We need a double universal joint for golf cart steering, sold as a replacement part. It carries the driver's torque from the column to the rack pinion, whose axes are out of line and don't cross. Both shaft ends have the 5/8 inch, 36-tooth SAE J500 serration. Each also has a round-bottomed groove running round it, 16 mm back from the tip, 4.1 mm in section radius and 13.2 mm across its floor. The rack bracket slides, so the shaft tips can be set anywhere from 115 to 145 mm apart when lined up. Each section has to turn inside a 60 mm circle about its own shaft.

Each end bends by up to 30 degrees, about equally, but the planes of the two bends differ from cart to cart. The wheel should still feel even on all of them, with no more than half a degree of free play. Hard steering is 30 N m each way, say 100,000 times in its life. A driver heaving on a jammed wheel can reach 100 N m, and that mustn't leave it bent. If a fastener works loose, the steering must not come apart. Carts get hosed down and nobody will ever grease this. I'd like it at 0.65 kg or less, since it hangs on the shafts' bushes.

Plan on 20,000 a year at a middling price: buyers compare, but it is steering. Fitters have ordinary hand tools. The maker forges, presses and machines small steel parts. They can't fold plate thicker than 2.5 mm back on itself, and they can't roll or hob serrations.

# The design

**What the torque does when the joint bends**

The two load cases are 30 N m each way for life and 100 N m now and then. In a cross-type joint the torque becomes a pair of forces on opposite trunnions. With the needles centred 15.4 mm from the axis, 100 N m gives 100 / (2 × 0.0154) = 3,250 N on each. At 30 degrees this peaks at 3,250 / cos 30° = 3,750 N, and the torque in the middle shaft peaks at 100 / cos 30° = 115 N m. The bend also adds a couple of up to 30 × tan 30° = 17 N m at hard steering, so the yokes must be judged bent as well as straight.

**Keeping the wheel even on every cart**

One joint at 30 degrees makes the output speed swing between 0.87 and 1.15 of the input. A second joint at the same angle cancels this only if its phase suits the planes of the bends.

A constant-velocity pair with a centring ball needs shafts whose axes meet, and these do not. A one-piece middle shaft would be simpler, but its phase would suit one cart only; at the worst phase the two ripples add to about 29%.

I therefore split the middle into a clamp yoke and a serrated stub. The same 36 teeth give steps of 10 degrees. The worst error of 5 degrees leaves about 2.5% of ripple.

The middle clamp is 48 mm long from its cross, the stub yoke 30 mm, and 6 mm between them takes the weld collar. The crosses are thus 84 mm apart. Each cart shaft ends 22.5 mm from its cross, so the tips stand 84 + 2 × 22.5 = 129 mm apart. The coupling is 180 mm long when straight.

**A grip that holds when the bolt is loose**

A taper pin would need drilling on the cart. A slit hub with a pinch bolt needs one spanner and takes up the serration's clearance. The shaft's flanks meet the bore's after 0.03 mm of radial closure, before the roots touch at 0.05 mm.

A bolt placed clear of the shaft would leave only friction to hold it. I put the M8 bolt 10.7 mm from the axis, so its side reaches to 6.7 mm while the shaft's teeth reach to 7.9 mm. It lies 1.2 mm deep in the groove, and stays there for about ten turns of unscrewing. The stub has the same groove, so all three clamps are alike.

A plain bolt that has lost its pull could go on turning until it drops out, and then nothing would lock the shaft. Each bolt therefore has a polyamide locking patch, which starts two threads from its tip and drags in the far lug for the first eight turns or so. A self-locking nut would do the same, but it needs a longer bolt, a second seat and a second spanner.

The bolts are class 8.8 and tightened to 25 N m. I allow 3 N m of that for the patch's drag, and the other 22 N m pull with about 22 / (0.2 × 0.008) = 13.8 kN. The slit is 3 mm wide and stays open, so the pull goes into the teeth.

**Bearings without play**

Plain bushes are cheaper but need clearance. With 0.05 mm in each, the four trunnion pairs add up to 4 × 0.05 / 15.4 rad = 0.74 degrees, over the limit of half a degree. I use closed needle bearings, 10 x 16 x 8.5, with 18 needles of 2.08 mm and no clearance as fitted. They come greased from a bearing maker.

Each cup is 0.05 mm tight in its ear, and four stakes reach over its rim. The flat floors are pressed home on the trunnions' ends and centre the cross. A nitrile seal between the cross and each cup's mouth is squeezed from 3 to 2.5 mm, which is 17%.

**Forged clamps, a drawn stub yoke**

Folding the clamp yoke from plate would be lighter, but the shop stops at 2.5 mm. Such an ear would seat only 2.5 mm of an 8.5 mm bearing. At the peak of 3,750 N it would see 3,750 × 17 / (2.5 × 22² / 6) = 316 MPa in plain bending, before any notch effect.

So the three clamp yokes are forged in C45, with ears 7 mm thick along the crown. This costs mass. Forging asks for 3.5 degrees of draft and a 5 mm blend where the ears run into hub and lugs. Unhardened, the steel would yield in small spots at the lugs' roots under 100 N m. The forgings are therefore quenched and tempered, which lifts the yield strength from about 305 to 430 MPa. Then ear bores, bolt hole and seat are machined, and the serration is broached through. A quench after broaching would distort the serration.

The fourth yoke has to be welded, so it is drawn from 5 mm S355 plate. One forging with its own shaft would save the weld, but the teeth would have to be cut with a fork attached. A separate stub is cold-headed and turned, and its 36 gaps are milled with a V cutter. That is slow, but the shop cannot roll or hob them.

The stub's knurled spigot is pressed in and peened over, and a 3 mm fillet runs round its 21 mm collar. The collar's side slopes back by 16 degrees, so the weld's throat is 1.8 mm, and at 115 N m it sees 115,000 / (2π × 10.5² × 1.8) = 92 MPa in shear. Knurl and peened head back it up.

**Crosses that can be got in**

The cross is 37 mm over its trunnions, while the ears stand 29 mm apart inside on a clamp yoke and 34 mm on the stub yoke. It goes in tilted by 24 degrees, with one trunnion through an empty bore. The clamp ears' inner faces slope away near their tips to let the other one past. The cups follow from outside.

The crosses are forged in 16MnCr5, turned, case-hardened and ground, because needles run directly on them.

**Order of assembly**

The stub is pressed, peened and welded into its yoke first, and that yoke's cup seats are reamed afterwards. All yokes are then electrocoated with seats, threads and teeth masked, because grease and rubber would not survive the oven.

Four seals go on each cross. The cross is swung into one yoke, and two cups are pressed in and staked. The second yoke is threaded over the free trunnions and gets its cups in the same way. The stub slides into the middle clamp, and the bolts go in with their spring washers. On the cart the fitter takes the bolts out, sets the phase, slides the ends on to the shafts, puts the bolts back and tightens all three. A bolt that screws in without drag has worn out its patch and must be replaced.

**Check against the brief**

The model that follows still has its stub yoke in S355, and it can't be released until a stronger plate is chosen.

- **Shaft fit and reach:** met on the drawn sizes, with the tips 129 mm apart, inside 115 to 145. The broach's limits have yet to be set from SAE J500.
- **60 mm circle:** met. The bolt heads sweep about 51 mm when tight.
- **30 degrees of bend:** met. The first contact, a yoke's ear on the stub's tip, comes at 44 degrees.
- **Even feel:** not shown yet. Equal bends leave about 2.5% of ripple at the worst tooth, but unequal ones can leave more. The buyer must say how far they differ, and the feel has to be tried on a cart.
- **Free play:** none at nominal sizes; to be tested. The ears close the bearings slightly, so their free size must be agreed with the supplier.
- **30 N m for 100,000 cycles:** to be tested, with the joint bent. I estimate about 500,000 reversals at the weld's toe, and the stub yoke's ear roots run close to their fatigue limit.
- **100 N m without lasting set:** missed by a little on my estimate, with no margin; to be tested. I expect small spots at the roots of the stub yoke's ears to yield, and perhaps still at those of the clamp lugs. With unhardened clamps they would leave about 0.03 degrees of twist in all; how much the tempered ones save is for the test to show. The stub yoke needs weldable plate of higher yield strength, whose grade has to be worked out and tried in the press. The stub shaft needs checking too: its 14.75 mm core sees 16 × 115,000 / (π × 14.75³) = 183 MPa in shear, and its steel's heat treatment and yield strength aren't set yet.
- **Loose fastener:** met while the bolt is in its thread, for about ten turns, and the patch resists its turning out. If it drops out altogether, nothing locks the shaft, so a second lock has to be worked out before release. The patch's grip after several refittings is to be tested, since the thread's broken edge at the bore may shave it.
- **Hosing and no greasing:** to be tested.
- **0.65 kg:** missed. I estimate about 0.84 kg, the price of forged ears. Will the buyer accept the extra 0.19 kg on the shafts' bushes?
- **Price at 20,000 a year:** not costed. The time to mill 720,000 gaps a year must be worked out first.

Some weak spots stay open. The bolt's centre is 9.5 mm from the clamp's end, only 1.2 diameters. Its thread breaks into the bore for the first few millimetres, which follows from locking the groove. Lug and thread have to be calculated for the bolt's 13.8 kN. On a clamp ear's loaded flank, only 3.3 of the needles' 5.8 mm is backed by the seat, and the bearing maker must confirm the cup for 3,750 N. Tightening a clamp draws its ears in a little and preloads the cross; the drag this causes is to be measured. Staking after coating can break the paint beside the cups, which must then be touched up.

design.py (build123d, millimetres) builds the pieces and their assembly, and ends with product, the parts list, where each made piece names the folder of its shop programs. Its other words: bodies: what moves as one, the first standing still; joins: how the copies of a body hold; joints: a tree, each at 0 in the pose drawn; after: joints that move first; holds_by: the pair that keeps a setting, or hand, or load; stops: copies that meet at the end of a range; order: each copy with the way it comes from, and how far; show: about six seconds of the product at work; stands: false if it is held, hung or bolted down; set: formed after fitting; comes_out: pulls right out; slack: loose by nature, but captive; part_of: the larger machine; yearly: how many are made in a year; spec: the ratings, loads, sizes and flows of such a product.

FILE: design.py
"""Steering coupling for a golf cart: two cardan joints end to end, with three pinch bolts."""
from math import asin, atan, cos, degrees, radians, sin, tan

from build123d import *


# Every yoke has its cross at the origin, its hub toward +X and its ear bores along Z.
CENTRES = 84  # from cross to cross
EAR_R, EAR_TIP, BORE, BORE_SINK = 12.5, 11.5, 16, 17.4  # tip radius, reach past the cross, cup seat, and the countersink that leads the cup in
STAKE_W, STAKE_PITCH, STAKE_IN, STAKE_OUT, STAKE_DEPTH = 1.5, 4.2, 6.7, 10, 0.7

# Clamp yoke, lugs toward -Y. Forged with draft, since the dies cannot fold thick plate double
LENGTH, HUB_R = 48, 13
FLARE_X, BLEND_R, KNEE_R, CROWN_R = 29, 6, 7, 50  # the flare blends out of the hub, bends into the ear, and the ear is curved across
EAR_OUT, EAR_IN, NECK_X, NECK_W, NECK_FILLET = 21.5, 14.5, 20, 10.5, 7  # faces and waist of an ear
RELIEF_X, RELIEF_ANGLE = -1.5, 18  # past the cup's loaded flanks the inner face slopes away, to let the cross in
LUG_X, LUG_H, CREST_R, LUG_CORNER, SLIT = 26, 22, 5.6, 6, 3
DRAFT, EDGE_R, FACING = 3.5, 1.5, 2
LUG_BLEND = 5  # where the ears run into hub and lugs, and the torque turns the corner
GAP_ROWS = (-24, 21, (26, 9), 28), (0, 17, (20.5, 11), 23.5), (16, 18, (22, 11.5), 25)  # y, end of the ear, corner (x, z), crotch
GAP_FILLET = 5
BOLT_X, BOLT_Y, BOLT_HOLE = 38.5, -10.7, 8.4  # the bolt cuts across the bore's edge and locks a grooved shaft
SEAT_D, SEAT_Z = 17.5, 11.5  # spot face
SEAM_W, SEAM_Z = 1.2, 7  # the lugs' seams are sawn into their ends
SEAM_Y, SEAM_ANGLE = -6.5, 13  # a seam's floor slants out of the end face here, and leaves half a diameter of steel beside the bolt

# Straight-sided serration 5/8 in x 36 to SAE J500: shaft teeth of 80 degrees, gaps of 90
TEETH, TOOTH_ANGLE = 36, 80
SHAFT_TEETH, BORE_TEETH = (14.75, 15.37, 15.85), (14.85, 15.43, 16)  # minor, pitch and major diameter: clamped, the flanks meet first
TIP_R = SHAFT_TEETH[2] / 2
BROACH_HOLE, MOUTH_D = 14.5, 17.2  # drilled and countersunk before it is broached

# Stub yoke, drawn from plate
PLATE, BASE_X, DISH_OUT, DISH_R = 5, 30, 22, 8.5
RIM_X, RIM_W = 23.5, 18.5  # the low rim between the ears
ROOT_W, ROOT_FILLET = 12, 6  # an ear's half width at its root, and its radius into the rim
EAR_EDGE, EAR_EDGE_R = 14.7, 9  # the land that blunts an ear's inner edges runs on round the root

# Stub shaft: pressed into the stub yoke, peened over inside, and welded outside round its collar
COLLAR_D, COLLAR_TOP_D, COLLAR_LAND, COLLAR_L, NECK_R = 21, 19, 3.5, 5, 1  # its land and the dish's flat take a 3 mm fillet; the bead is not drawn
SPIGOT_HOLE, SPIGOT_D, PEEN_D, PEEN_H = 16, 16.09, 18.5, 0.8  # knurl and head hold on if the weld should crack
SPIGOT_R, SPIGOT_SINK = 0.5, 17.2  # its root, and the countersink that clears it
TEETH_Z, STUB_L, LEAD_IN = 6, 31.5, 1.2
GROOVE_Z, GROOVE_R = CENTRES - BASE_X - BOLT_X, 4.1  # the middle bolt lies in this groove

# Bought drawn-cup needle bearing 10 x 16 x 8.5, as fitted: the ear closes it on its needles, and its floor is pressed home on the trunnion
CUP_D, CUP_TOP, CUP_CORNER = 16.05, 20, 0.6
RIM_R, DOME_R, DIMPLE, DOME_H = 6.2, 4.8, 0.6, 1.2  # the floor: flat rim, sunk ring, dome
CUP_H, FLOOR, LIP_BORE, LIP_T, MOUTH_R = 8.5, 1.5, 10.6, 0.8, 1
NEEDLES, NEEDLE_D, NEEDLE_L, NEEDLE_END, GREASE = 18, 2.08, 5.8, 0.3, 0.3  # a full row

# Cross, 40 over its cups, and its seals
BALL_R, CROSS_T, SHOULDER = 11.5, 15, 9  # the cross's body
TRUNNION_D, TRUNNION_END, TRUNNION_EDGE, ROOT_R = 10, CUP_TOP - FLOOR, 0.5, 0.6
CUP_BORE, ARM = TRUNNION_D + 2 * NEEDLE_D, (CUP_TOP - CUP_H + LIP_T + TRUNNION_END) / 2  # the outer race, and the middle of the needles
SEAL_D, SEAL_BORE, SEAL_WEB = 15.4, 9.7, 1.9
BEAD_IN, BEAD_W, SEAL_H = 5.5, 0.7, 3  # bead and dust lip are squeezed to 2.5 between the cross's shoulder and the cup's mouth

# Pinch bolt M8 x 28, class 8.8, and its split washer. Tight, its tip just clears the far lug
THREAD, PITCH, BOLT_L, HEAD_AF, HEAD_H = 8, 1.25, 28, 13, 5.3
WASHER_D, WASHER_BORE, WASHER_T, WASHER_GAP = 14.8, 8.2, 2, 0.8  # pressed flat

AXIS_Z = 22
PHASE = 360 / TEETH  # the left joint stands one tooth round from the right one
LEFT_BEND, RIGHT_BEND = -4, -3
UNSCREWED = 0, 6.5, 6  # left, middle and right bolt
HEAD_TURN, WASHER_TURN = (30, 8, 0), (85, 30, 30)

UP = (Align.CENTER, Align.CENTER, Align.MIN)
EAR_SIDES = Plane.XY, Plane.XY.reverse()
SEAM_FLOOR = Pos(LENGTH, SEAM_Y, 0) * Rot(0, 0, -SEAM_ANGLE)


def serration(minor, pitch, major):
    """The corners of all the teeth, round the axis. On the pitch circle, tooth and gap are equally wide."""
    flank = radians(TOOTH_ANGLE / 2)
    root, tip = [(d / 2, asin(pitch / d * sin(flank + radians(90 / TEETH))) - flank) for d in (minor, major)]
    corners = [(r, radians(360 * k / TEETH) + side * half) for k in range(TEETH) for side, (r, half) in ((-1, root), (-1, tip), (1, tip), (1, root))]
    return [(r * cos(a), r * sin(a)) for r, a in corners]


def fork_gap():
    """The room between the clamp yoke's ears, drafted both ways from the parting at y = 0."""
    with BuildPart() as gap:
        for y, ear_end, (x, z), crotch in GAP_ROWS:
            half, mouth = EAR_IN + abs(y) * tan(radians(DRAFT)), -EAR_TIP - 1
            wide = half + (RELIEF_X - mouth) * tan(radians(RELIEF_ANGLE))
            with BuildSketch(Plane.XZ.offset(-y)) as row:
                Polygon((mouth, -wide), (RELIEF_X, -half), (ear_end, -half), (x, -z), (crotch, 0), (x, z), (ear_end, half), (RELIEF_X, half), (mouth, wide), align=None)
                fillet([v for v in row.vertices() if v.X > -EAR_TIP], GAP_FILLET)
        loft(ruled=True)
    return gap.part


def fork():
    """Two crowned ears on a 45 degree flare."""
    root, sunk, reach = FLARE_X + 5, 0.3, 28
    with BuildPart() as ears:
        with BuildSketch() as flare:
            Polygon((-EAR_R, 0), (root, 0), (root, HUB_R - sunk), (FLARE_X + sunk, HUB_R - sunk), (FLARE_X + HUB_R - reach, reach), (-EAR_R, reach), align=None)
            fillet(flare.vertices().sort_by_distance((FLARE_X, HUB_R, 0))[0], BLEND_R)
        revolve(axis=Axis.X)
        with BuildSketch(Plane.YZ):
            Rectangle(3 * EAR_R, 2 * reach)
            for z in (EAR_OUT - CROWN_R, CROWN_R - EAR_OUT):
                with Locations((0, z)):
                    Circle(CROWN_R, mode=Mode.INTERSECT)
        extrude(amount=LENGTH, both=True, mode=Mode.INTERSECT)
        fillet([e for e in ears.edges() if abs(e.center().Z) > EAR_OUT - 1 and e.center().X > 0], KNEE_R)
        with BuildSketch() as side:
            with BuildLine():
                tip = CenterArc((EAR_R - EAR_TIP, 0), EAR_R, 84, 192)
                Polyline(tip @ 1, (NECK_X, -NECK_W), (LUG_X, -NECK_W), (FLARE_X, -LUG_H), (LENGTH, 0), (FLARE_X, HUB_R + 1), (NECK_X + 2, NECK_W), tip @ 0)
            make_face()
            fillet([v for v in side.vertices() if NECK_X <= v.X <= LUG_X], NECK_FILLET)
        extrude(amount=reach, both=True, mode=Mode.INTERSECT)
        fillet(ears.edges(Select.NEW), EDGE_R)
        add(fork_gap(), mode=Mode.SUBTRACT)
        fillet(ears.edges(Select.NEW), EDGE_R / 2)
    return ears.part


def forged_yoke():
    """The clamp yoke as forged: fork, hub and two round-crested lugs, with stock on the end."""
    with BuildPart() as yoke:
        with BuildSketch(Plane.YZ):
            with BuildLine():
                back = CenterArc((0, 0), HUB_R, 0, 90 + DRAFT)
                flank = PolarLine(back @ 1, LUG_H - CREST_R - 0.4, direction=back % 1)
                crest = JernArc(flank @ 1, flank % 1, CREST_R, 153)
                mirror(about=Plane.XZ)
                TangentArc(crest @ 1, ((crest @ 1).X, -(crest @ 1).Y), tangent=crest % 1)
            make_face()
        extrude(amount=LENGTH + 2 * FACING)
        with BuildSketch() as side:
            Polygon((LUG_X, -NECK_W), (FLARE_X, -LUG_H - 1), (LENGTH - LUG_CORNER - 1, -LUG_H - 1), (LENGTH + FACING / 2, LUG_CORNER - LUG_H),
                    (LENGTH + FACING, 0), (LENGTH + FACING / 2, HUB_R + 1), (FLARE_X, HUB_R + 1), align=None)
            fillet(side.vertices().group_by(Axis.Y)[0].sort_by(Axis.X)[-1], 2 * LUG_CORNER)
        extrude(amount=2 * HUB_R, both=True, mode=Mode.INTERSECT)
        fillet([e for e in yoke.edges(Select.NEW) if e.center().X < BOLT_X and e.center().Y < -NECK_W], EDGE_R)
        add(fork())
        fillet(yoke.edges(Select.NEW), LUG_BLEND)
    return yoke.part


def clamp_yoke_blank():
    """The forging machined, before it is staked."""
    with BuildPart() as yoke:
        add(forged_yoke())
        split(bisect_by=Plane.YZ.offset(LENGTH), keep=Keep.BOTTOM)
        with Locations([face.offset(EAR_OUT) for face in EAR_SIDES]):
            CounterSinkHole(BORE / 2, BORE_SINK / 2, depth=EAR_OUT, counter_sink_angle=90)
        with Locations(Plane.YZ.offset(LENGTH)):
            CounterSinkHole(BROACH_HOLE / 2, MOUTH_D / 2, counter_sink_angle=90, depth=LENGTH - NECK_X)
        with BuildSketch(Plane.YZ):
            Polygon(*serration(*BORE_TEETH), align=None)
            Rectangle(2 * LUG_H, SLIT, align=(Align.MAX, Align.CENTER))
        extrude(amount=LENGTH, mode=Mode.SUBTRACT)
        with Locations((BOLT_X, BOLT_Y, 0)):
            Hole(THREAD / 2)
            Cylinder(BOLT_HOLE / 2, EAR_OUT, align=UP, mode=Mode.SUBTRACT)
        with Locations((BOLT_X, BOLT_Y, SEAT_Z)):
            Cylinder(SEAT_D / 2, EAR_OUT, align=UP, mode=Mode.SUBTRACT)
        with Locations([SEAM_FLOOR * Pos(0, 0, z) for z in (SEAM_Z, -SEAM_Z)]):
            Box(LUG_CORNER, LUG_H, SEAM_W, align=(Align.MIN, Align.MAX, Align.CENTER), mode=Mode.SUBTRACT)
    return yoke.part


def dish(inset, depth=2 * BASE_X):
    """The stub yoke's outside (inset 0) or inside (inset PLATE), before it is trimmed."""
    with BuildPart() as form:
        with Locations(Plane.YZ.offset(BASE_X - inset).reverse()):
            Cylinder(DISH_OUT - inset, depth, align=UP)
        fillet(form.edges().sort_by(Axis.X)[-1], DISH_R - inset)
    return form.part


def stub_yoke_blank():
    """The drawn dish trimmed to two ears and bored, before it is staked."""
    with BuildPart() as yoke:
        add(dish(0))
        add(dish(PLATE), mode=Mode.SUBTRACT)
        with BuildSketch() as side:
            with BuildLine():
                tip = CenterArc((EAR_R - EAR_TIP, 0), EAR_R, 89, 91)
                Polyline(tip @ 0, (RIM_X, ROOT_W), (RIM_X, RIM_W), (BASE_X + 1, RIM_W), (BASE_X + 1, 0))
                mirror(about=Plane.XZ)
            make_face()
            fillet([v for v in side.vertices() if abs(abs(v.Y) - ROOT_W) < 0.01], ROOT_FILLET)
        extrude(amount=2 * DISH_OUT, both=True, mode=Mode.INTERSECT)
        with BuildSketch(Plane.XZ):
            RectangleRounded(2 * RIM_X, 2 * EAR_EDGE, EAR_EDGE_R)
        extrude(amount=DISH_OUT, both=True, mode=Mode.SUBTRACT)
        with Locations([face.offset(DISH_OUT) for face in EAR_SIDES]):
            CounterSinkHole(BORE / 2, BORE_SINK / 2, depth=DISH_OUT, counter_sink_angle=90)
        with Locations(Plane.YZ.offset(BASE_X)):
            CounterSinkHole(SPIGOT_HOLE / 2, SPIGOT_SINK / 2, counter_sink_angle=90)
    return yoke.part


def staked(blank, outside):
    """Four notches beside each bore push lugs over the cup's rim."""
    with BuildPart() as yoke:
        add(blank)
        for face in EAR_SIDES:
            with BuildSketch(face.offset(CUP_TOP)):
                with GridLocations(STAKE_IN + STAKE_OUT, STAKE_PITCH, 2, 2):
                    RectangleRounded(STAKE_OUT - STAKE_IN, STAKE_W, 0.5)
            marks = extrude(amount=outside - STAKE_DEPTH - CUP_TOP)
            extrude(marks.faces().filter_by(Plane.XY).sort_by(Axis(face.origin, face.z_dir))[-4:], amount=outside, mode=Mode.SUBTRACT)
    return yoke.part


def make_clamp_yoke():
    return staked(clamp_yoke_blank(), EAR_OUT)


def make_stub_yoke():
    return staked(stub_yoke_blank(), DISH_OUT)


def stub_shaft(spigot_l):
    """Shoulder at z = 0. The teeth lie in the middle clamp, on both sides of its bolt."""
    spigot, collar = SPIGOT_D / 2, COLLAR_D / 2
    with BuildPart() as shaft:
        with BuildSketch(Plane.XZ) as half:
            Polygon((0, -spigot_l), (spigot, -spigot_l), (spigot, 0), (collar, 0), (COLLAR_TOP_D / 2, COLLAR_LAND),
                    (TIP_R, COLLAR_L), (TIP_R, STUB_L - LEAD_IN), (TIP_R - LEAD_IN, STUB_L), (0, STUB_L), align=None)
            fillet(half.vertices().sort_by_distance((TIP_R, COLLAR_L, 0))[0], NECK_R)
            fillet(half.vertices().sort_by_distance((spigot, 0, 0))[0], SPIGOT_R)
        revolve(axis=Axis.Z)
        with BuildSketch(Plane.XY.offset(TEETH_Z)):
            Circle(collar)
            Polygon(*serration(*SHAFT_TEETH), align=None, mode=Mode.SUBTRACT)
        extrude(amount=STUB_L, mode=Mode.SUBTRACT)
        with Locations((0, 0, GROOVE_Z)):
            Torus(-BOLT_Y, GROOVE_R, mode=Mode.SUBTRACT)
    return shaft.part


def make_stub_shaft():
    with BuildPart() as shaft:
        add(stub_shaft(PLATE))
        with Locations((0, 0, -PLATE - PEEN_H)):
            Cylinder(PEEN_D / 2, PEEN_H, align=UP)
        fillet(shaft.edges().sort_by(Axis.Z)[0], PEEN_H / 2)
    return shaft.part


def make_cross():
    with BuildPart() as cross:
        Sphere(BALL_R, rotation=(0, 0, 45))
        Box(2 * SHOULDER, 2 * SHOULDER, CROSS_T, mode=Mode.INTERSECT)
        for turn in ((90, 0, 0), (0, 90, 0)):
            Cylinder(TRUNNION_D / 2, 2 * TRUNNION_END, rotation=turn)
        rings = [e for e in cross.edges().filter_by(GeomType.CIRCLE) if abs(e.radius - TRUNNION_D / 2) < 0.01]
        chamfer([e for e in rings if e.arc_center.length > BALL_R], TRUNNION_EDGE)
        fillet([e for e in rings if e.arc_center.length < BALL_R], ROOT_R)
    return cross.part


def make_cup():
    """Mouth at z = 0. Its lip is rolled in over the needles, which rounds the edge that enters the ear; the floor bears on the trunnion's whole end."""
    outer, race, floor, ring = CUP_D / 2, CUP_BORE / 2, CUP_H - FLOOR, CUP_H - DIMPLE
    with BuildPart() as cup:
        with BuildSketch(Plane.XZ) as wall:
            with BuildLine():
                rim = Polyline((0, ring + DOME_H), (0, floor), (race, floor), (race, LIP_T), (LIP_BORE / 2, LIP_T), (LIP_BORE / 2, 0),
                               (outer, 0), (outer, CUP_H), (RIM_R, CUP_H), (RIM_R - DIMPLE, ring), (DOME_R, ring))
                TangentArc(rim @ 0, rim @ 1, tangent=(1, 0))
            make_face()
            mouth, corner = wall.vertices().group_by(Axis.X)[-1].sort_by(Axis.Y)
            fillet(mouth, MOUTH_R)
            fillet(wall.vertices().sort_by_distance(corner)[0], CUP_CORNER)
        revolve(axis=Axis.Z)
    return cup.part


def make_seal():
    """It grips the trunnion. Its bead seals on the cup's lip and its dust lip on the cup's rounded edge, both end on, so the cup enters nothing."""
    bore, outer, bead, flank = SEAL_BORE / 2, SEAL_D / 2, BEAD_IN + BEAD_W, 0.2
    with BuildPart() as seal:
        with BuildSketch(Plane.XZ):
            Polygon((bore, ROOT_R), (bore + ROOT_R, 0), (outer - BEAD_W, 0), (outer, SEAL_WEB), (outer, SEAL_H), (outer - BEAD_W, SEAL_H), (outer - BEAD_W - flank, SEAL_WEB),
                    (bead + flank, SEAL_WEB), (bead, SEAL_H), (BEAD_IN, SEAL_H), (BEAD_IN - flank, SEAL_WEB), (bore, SEAL_WEB), align=None)
        revolve(axis=Axis.Z)
    return seal.part


def make_needle():
    """The bought bearing's whole row of needles, drawn as one, held together by a film of its grease"""
    pitch_r = (TRUNNION_D + NEEDLE_D) / 2
    with BuildPart() as row:
        with PolarLocations(pitch_r, NEEDLES):
            Cylinder(NEEDLE_D / 2, NEEDLE_L)
        chamfer(row.edges().filter_by(GeomType.CIRCLE), NEEDLE_END)
        with BuildSketch():
            Circle(pitch_r + GREASE)
            Circle(pitch_r - GREASE, mode=Mode.SUBTRACT)
        extrude(amount=NEEDLE_L / 4, both=True)
    return row.part


def make_bolt():
    with BuildPart() as bolt:
        Cylinder(HEAD_AF / 2 + 1.1, HEAD_H, align=UP)
        chamfer(bolt.edges().filter_by(GeomType.CIRCLE), 0.8)
        with BuildSketch():
            RegularPolygon(HEAD_AF / 2, 6, major_radius=False)
        extrude(amount=HEAD_H, mode=Mode.INTERSECT)
        Cylinder(THREAD / 2, BOLT_L, align=(Align.CENTER, Align.CENTER, Align.MAX))
        chamfer(bolt.edges().sort_by(Axis.Z)[0], 0.6)
    return bolt.part


def make_washer():
    with BuildPart() as washer:
        Cylinder(WASHER_D / 2, WASHER_T, align=UP)
        Hole(WASHER_BORE / 2)
        fillet(washer.edges().filter_by(GeomType.CIRCLE), 0.3)
        with Locations((WASHER_D / 2, 0, WASHER_T / 2)):
            Box(WASHER_D, WASHER_GAP, 2 * WASHER_T, rotation=(20, 0, 0), mode=Mode.SUBTRACT)
    return washer.part


MATE = Rot(90, 0, 180)  # from a yoke to the one that faces it across the cross
middle = Pos(-CENTRES / 2, 0, AXIS_Z) * Rot(-PHASE, 0, 0)
left = middle * Rot(0, LEFT_BEND, 0) * MATE
stub = Pos(CENTRES / 2, 0, AXIS_Z) * MATE
right = Pos(CENTRES / 2, 0, AXIS_Z) * Rot(0, 0, RIGHT_BEND)
ears = [yoke * Rot(a, 0, 0) for yoke in (middle, left, stub, right) for a in (0, 180)]
seats = [yoke * Pos(BOLT_X, BOLT_Y, SEAT_Z) for yoke in (left, middle, right)]

if __name__ == "__main__":
    yoke, cross, cup, seal, needle, bolt, washer = make_clamp_yoke(), make_cross(), make_cup(), make_seal(), make_needle(), make_bolt(), make_washer()
    assembly = Compound(children=[
        *[place * yoke for place in (left, middle, right)],  # Clamp yoke
        stub * make_stub_yoke(),  # Stub yoke-1
        stub * Pos(BASE_X, 0, 0) * Rot(0, 90, 0) * make_stub_shaft(),  # Stub shaft-1
        *[place * Rot(0, 90, 0) * cross for place in (middle, stub)],  # Cross
        *[ear * Pos(0, 0, SHOULDER) * seal for ear in ears],  # Seal
        *[ear * Pos(0, 0, CUP_TOP - CUP_H) * cup for ear in ears],  # Cup
        *[ear * Pos(0, 0, ARM) * needle for ear in ears],  # Needle
        *[seat * Rot(0, 0, a) * washer for seat, a in zip(seats, WASHER_TURN)],  # Washer
        *[seat * Pos(0, 0, WASHER_T + up) * Rot(0, 0, a) * bolt for seat, up, a in zip(seats, UNSCREWED, HEAD_TURN)],  # Bolt
    ])


def copies(piece, first, last):
    return [f"{piece}-{k}" for k in range(first, last + 1)]


def bearings(*cups):
    return [f"{piece}-{k}" for k in cups for piece in ("Cup", "Needle")]


def way(place, x=0, y=0, z=0):
    return list((place * Pos(x, y, z)).position - place.position)


def pivot(name, on, moves, place):
    """A hinge on the trunnions in that yoke's ears."""
    # The cart's two shafts set and hold its angle; off the cart it flops to its stop
    return {"name": name, "type": "hinge", "on": on, "moves": moves, "at": list(place.position), "axis": way(place, z=1), "range": SWING[name], "holds_by": "load"}


def swung_in(copy, place, kind, yoke_moves=False):
    """One trunnion goes slantwise into its empty bore; the other swings in past the ear's tip and drops into the bore opposite."""
    (x, z), moves = WAY_IN[kind]
    sign, frame = (-1, place * Rot(0, -TILT, 0)) if yoke_moves else (1, place)
    return {"put": [copy], "turn": {"at": list((place * Pos(x, 0, z)).position), "axis": way(place, y=1), "angle": sign * TILT},
            "path": [way(frame, x=sign * dx, z=sign * dz) for dx, dz in (*moves, (-LENGTH, 0))]}


def pressed_in(*cups):
    return [{"put": bearings(k), "from": way(ears[k - 1], z=1), "travel": 15} for k in cups]


def steering(turn, bend=30):
    """Hinge angles as the coupling turns between two bent shafts, seen from its middle shaft."""
    def cardan(angle):
        return degrees(atan(tan(radians(bend)) * cos(radians(angle)))), degrees(asin(sin(radians(bend)) * sin(radians(angle))))

    (left_in, left_out), (right_in, right_out) = cardan(turn + 90 - PHASE), cardan(turn)
    return {"left inner": left_in, "left outer": LEFT_BEND - left_out, "right inner": right_in, "right outer": right_out - RIGHT_BEND}


TILT = 24  # of a cross on its way in
WAY_IN = {"clamp": ((11.6, 13), [(-0.5, -3.6), (-3, 0), (-3, -4.5)]), "stub": ((9.5, 12.5), [(-0.5, -3), (-4, 0), (-2, -4)])}  # pivot and moves, in the yoke's x and z
TORQUE = 100  # N m, with both hands at full force
BOLT_OUT = BOLT_L + 1  # from tight until it is out of the lugs
SWING = {"left inner": [-44, 44], "left outer": [-62, 49.5], "right inner": [-95, 95], "right outer": [-48, 48.5]}  # until these meet:
MEET = {"left inner": ["Clamp yoke-1", "Stub shaft-1"], "left outer": ["Clamp yoke-1", "Clamp yoke-2"],
        "right inner": ["Clamp yoke-3", "Stub yoke-1"], "right outer": ["Clamp yoke-3", "Stub yoke-1"]}
BLACK = "#26292b paint"
BEARING = "drawn-cup needle bearing for steering joints 10 x 16 x 8.5, closed end, hardened, greased, black outside"
SIDES = "left", "middle", "right"
CUP_HOSTS = ["Clamp yoke-2"] * 2 + ["Clamp yoke-1"] * 2 + ["Stub yoke-1"] * 2 + ["Clamp yoke-3"] * 2
product = {
    "name": "Double universal steering joint",
    "yearly": 20000,
    "part_of": "golf cart steering",
    "stands": False,

    "pieces": {
        "Clamp yoke": {"folder": "clamp_yoke", "material": "steel C45", "finish": BLACK, "set": True},  # quenched and tempered before machining
        "Stub yoke": {"folder": "stub_yoke", "material": "structural steel S355", "finish": BLACK, "set": True},
        "Stub shaft": {"folder": "stub_shaft", "material": "case-hardening steel 16MnCr5", "finish": BLACK, "set": True},
        "Cross": {"folder": "cross", "material": "case-hardening steel 16MnCr5", "finish": BLACK},
        "Cup": {"bought": BEARING, "material": "case-hardening steel 16MnCr5", "finish": BLACK},
        "Seal": {"folder": "seal", "material": "rubber NBR", "finish": "black rubber"},
        "Needle": {"bought": BEARING, "material": "bearing steel 100Cr6", "finish": "steel"},
        "Washer": {"bought": "split spring washer DIN 127 B8", "material": "spring steel", "finish": BLACK},
        "Bolt": {"bought": "ISO4017 M8x28", "finish": BLACK},  # this length is sold as DIN 933; ordered with a locking patch
    },

    # The needles roll in their cups, and the left washer is fast only while its bolt is tight
    "bodies": {
        "middle": ["Clamp yoke-2", *bearings(1, 2)],
        "stub": ["Stub yoke-1", "Stub shaft-1", *bearings(5, 6)],
        "middle washer": ["Washer-2"],
        "right washer": ["Washer-3"],
        "left cross": ["Cross-1", *copies("Seal", 1, 4)],
        "left": ["Clamp yoke-1", "Washer-1", *bearings(3, 4)],
        "right cross": ["Cross-2", *copies("Seal", 5, 8)],
        "right": ["Clamp yoke-3", *bearings(7, 8)],
        **{f"{side} bolt": [f"Bolt-{k}"] for k, side in enumerate(SIDES, 1)},
    },
    "joins": [
        *[["Stub shaft-1", "Stub yoke-1", how] for how in ("press", "stake", "weld")],  # MAG, a 3 mm fillet all round the collar
        *[[host, f"Cup-{k}", how] for k, host in enumerate(CUP_HOSTS, 1) for how in ("press", "stake")],
    ],
    "joints": [
        pivot("left inner", "middle", "left cross", middle),
        pivot("left outer", "left cross", "left", left),
        pivot("right inner", "stub", "right cross", stub),
        pivot("right outer", "right cross", "right", right),
        *[{"name": f"{side} pinch", "type": "screw", "on": side, "moves": f"{side} bolt", "at": list(seat.position), "axis": way(seat, z=1), "pitch": PITCH,
           "range": [-up * 360 / PITCH, (BOLT_OUT - up) * 360 / PITCH], "comes_out": True} for side, seat, up in zip(SIDES, seats, UNSCREWED)],
        # Under an unscrewed bolt the washer also spins, and it comes off with the bolt
        *[{"name": f"{side} washer", "type": "slide", "on": side, "moves": f"{side} washer", "at": list(seat.position), "axis": way(seat, z=1), "range": [0, up], "slack": True}
          for side, seat, up in zip(SIDES, seats, UNSCREWED) if up],
        # Pulled out, the stub goes back at any of its 36 teeth; the clamp grips it only once the middle bolt is tight
        {"name": "part", "type": "slide", "on": "middle", "moves": "stub", "at": [0, 0, AXIS_Z], "axis": [1, 0, 0], "range": [0, STUB_L], "comes_out": True,
         "after": {"middle pinch": (BOLT_OUT - UNSCREWED[1]) * 360 / PITCH}, "holds_by": ["Clamp yoke-2", "Stub shaft-1"]},
    ],
    "stops": [{"joint": name, "at": end, "between": MEET[name]} for name, ends in SWING.items() for end in ends],
    "order": [
        # The stub is peened and welded, and the weldment coated, before any bearing goes in.
        {"group": "weldment", "steps": [{"put": ["Stub yoke-1"]}, {"put": ["Stub shaft-1"], "from": [-1, 0, 0], "travel": 10}]},
        *[{"group": f"cross {n}", "steps": [{"put": [f"Cross-{n}"]}, *[{"put": [f"Seal-{k}"], "from": way(ears[k - 1], z=1), "travel": 12} for k in range(4 * n - 3, 4 * n + 1)]]} for n in (1, 2)],
        {"group": "right joint", "steps": [
            {"put": ["@weldment"]},
            swung_in("@cross 2", stub, "stub"),
            *pressed_in(5, 6),
            swung_in("Clamp yoke-3", right, "clamp", yoke_moves=True),
            *pressed_in(7, 8)]},
        {"put": ["Clamp yoke-2"]},
        swung_in("@cross 1", middle, "clamp"),
        *pressed_in(1, 2),
        swung_in("Clamp yoke-1", left, "clamp", yoke_moves=True),
        *pressed_in(3, 4),
        {"put": ["@right joint"], "from": [1, 0, 0], "travel": STUB_L},
        *[{"put": [f"{piece}-{k}"], "from": way(seat, z=1), "travel": 32} for k, seat in enumerate(seats, 1) for piece in ("Washer", "Bolt")],
    ],
    "show": [
        {"move": {f"{side} pinch": -up * 360 / PITCH for side, up in zip(SIDES, UNSCREWED) if up}, "seconds": 1.2},
        {"move": steering(0), "seconds": 0.8},
        *[{"move": steering(turn), "seconds": 0.2, "steady": True} for turn in range(20, 361, 20)],
        {"move": steering(360, bend=0), "seconds": 0.6},
    ],
    # The true load is a torque: this force and its opposite on the other ear, in all four yokes
    "spec": {"size": [185, None, None],
             "loads": [{"on": f"Cup-{k}", "newtons": round(1000 * TORQUE / (2 * ARM), -2), "way": way(ears[k - 1], y=1), "at": list((ears[k - 1] * Pos(0, CUP_BORE / 2, ARM)).position)} for k in (1, 5)]},
}
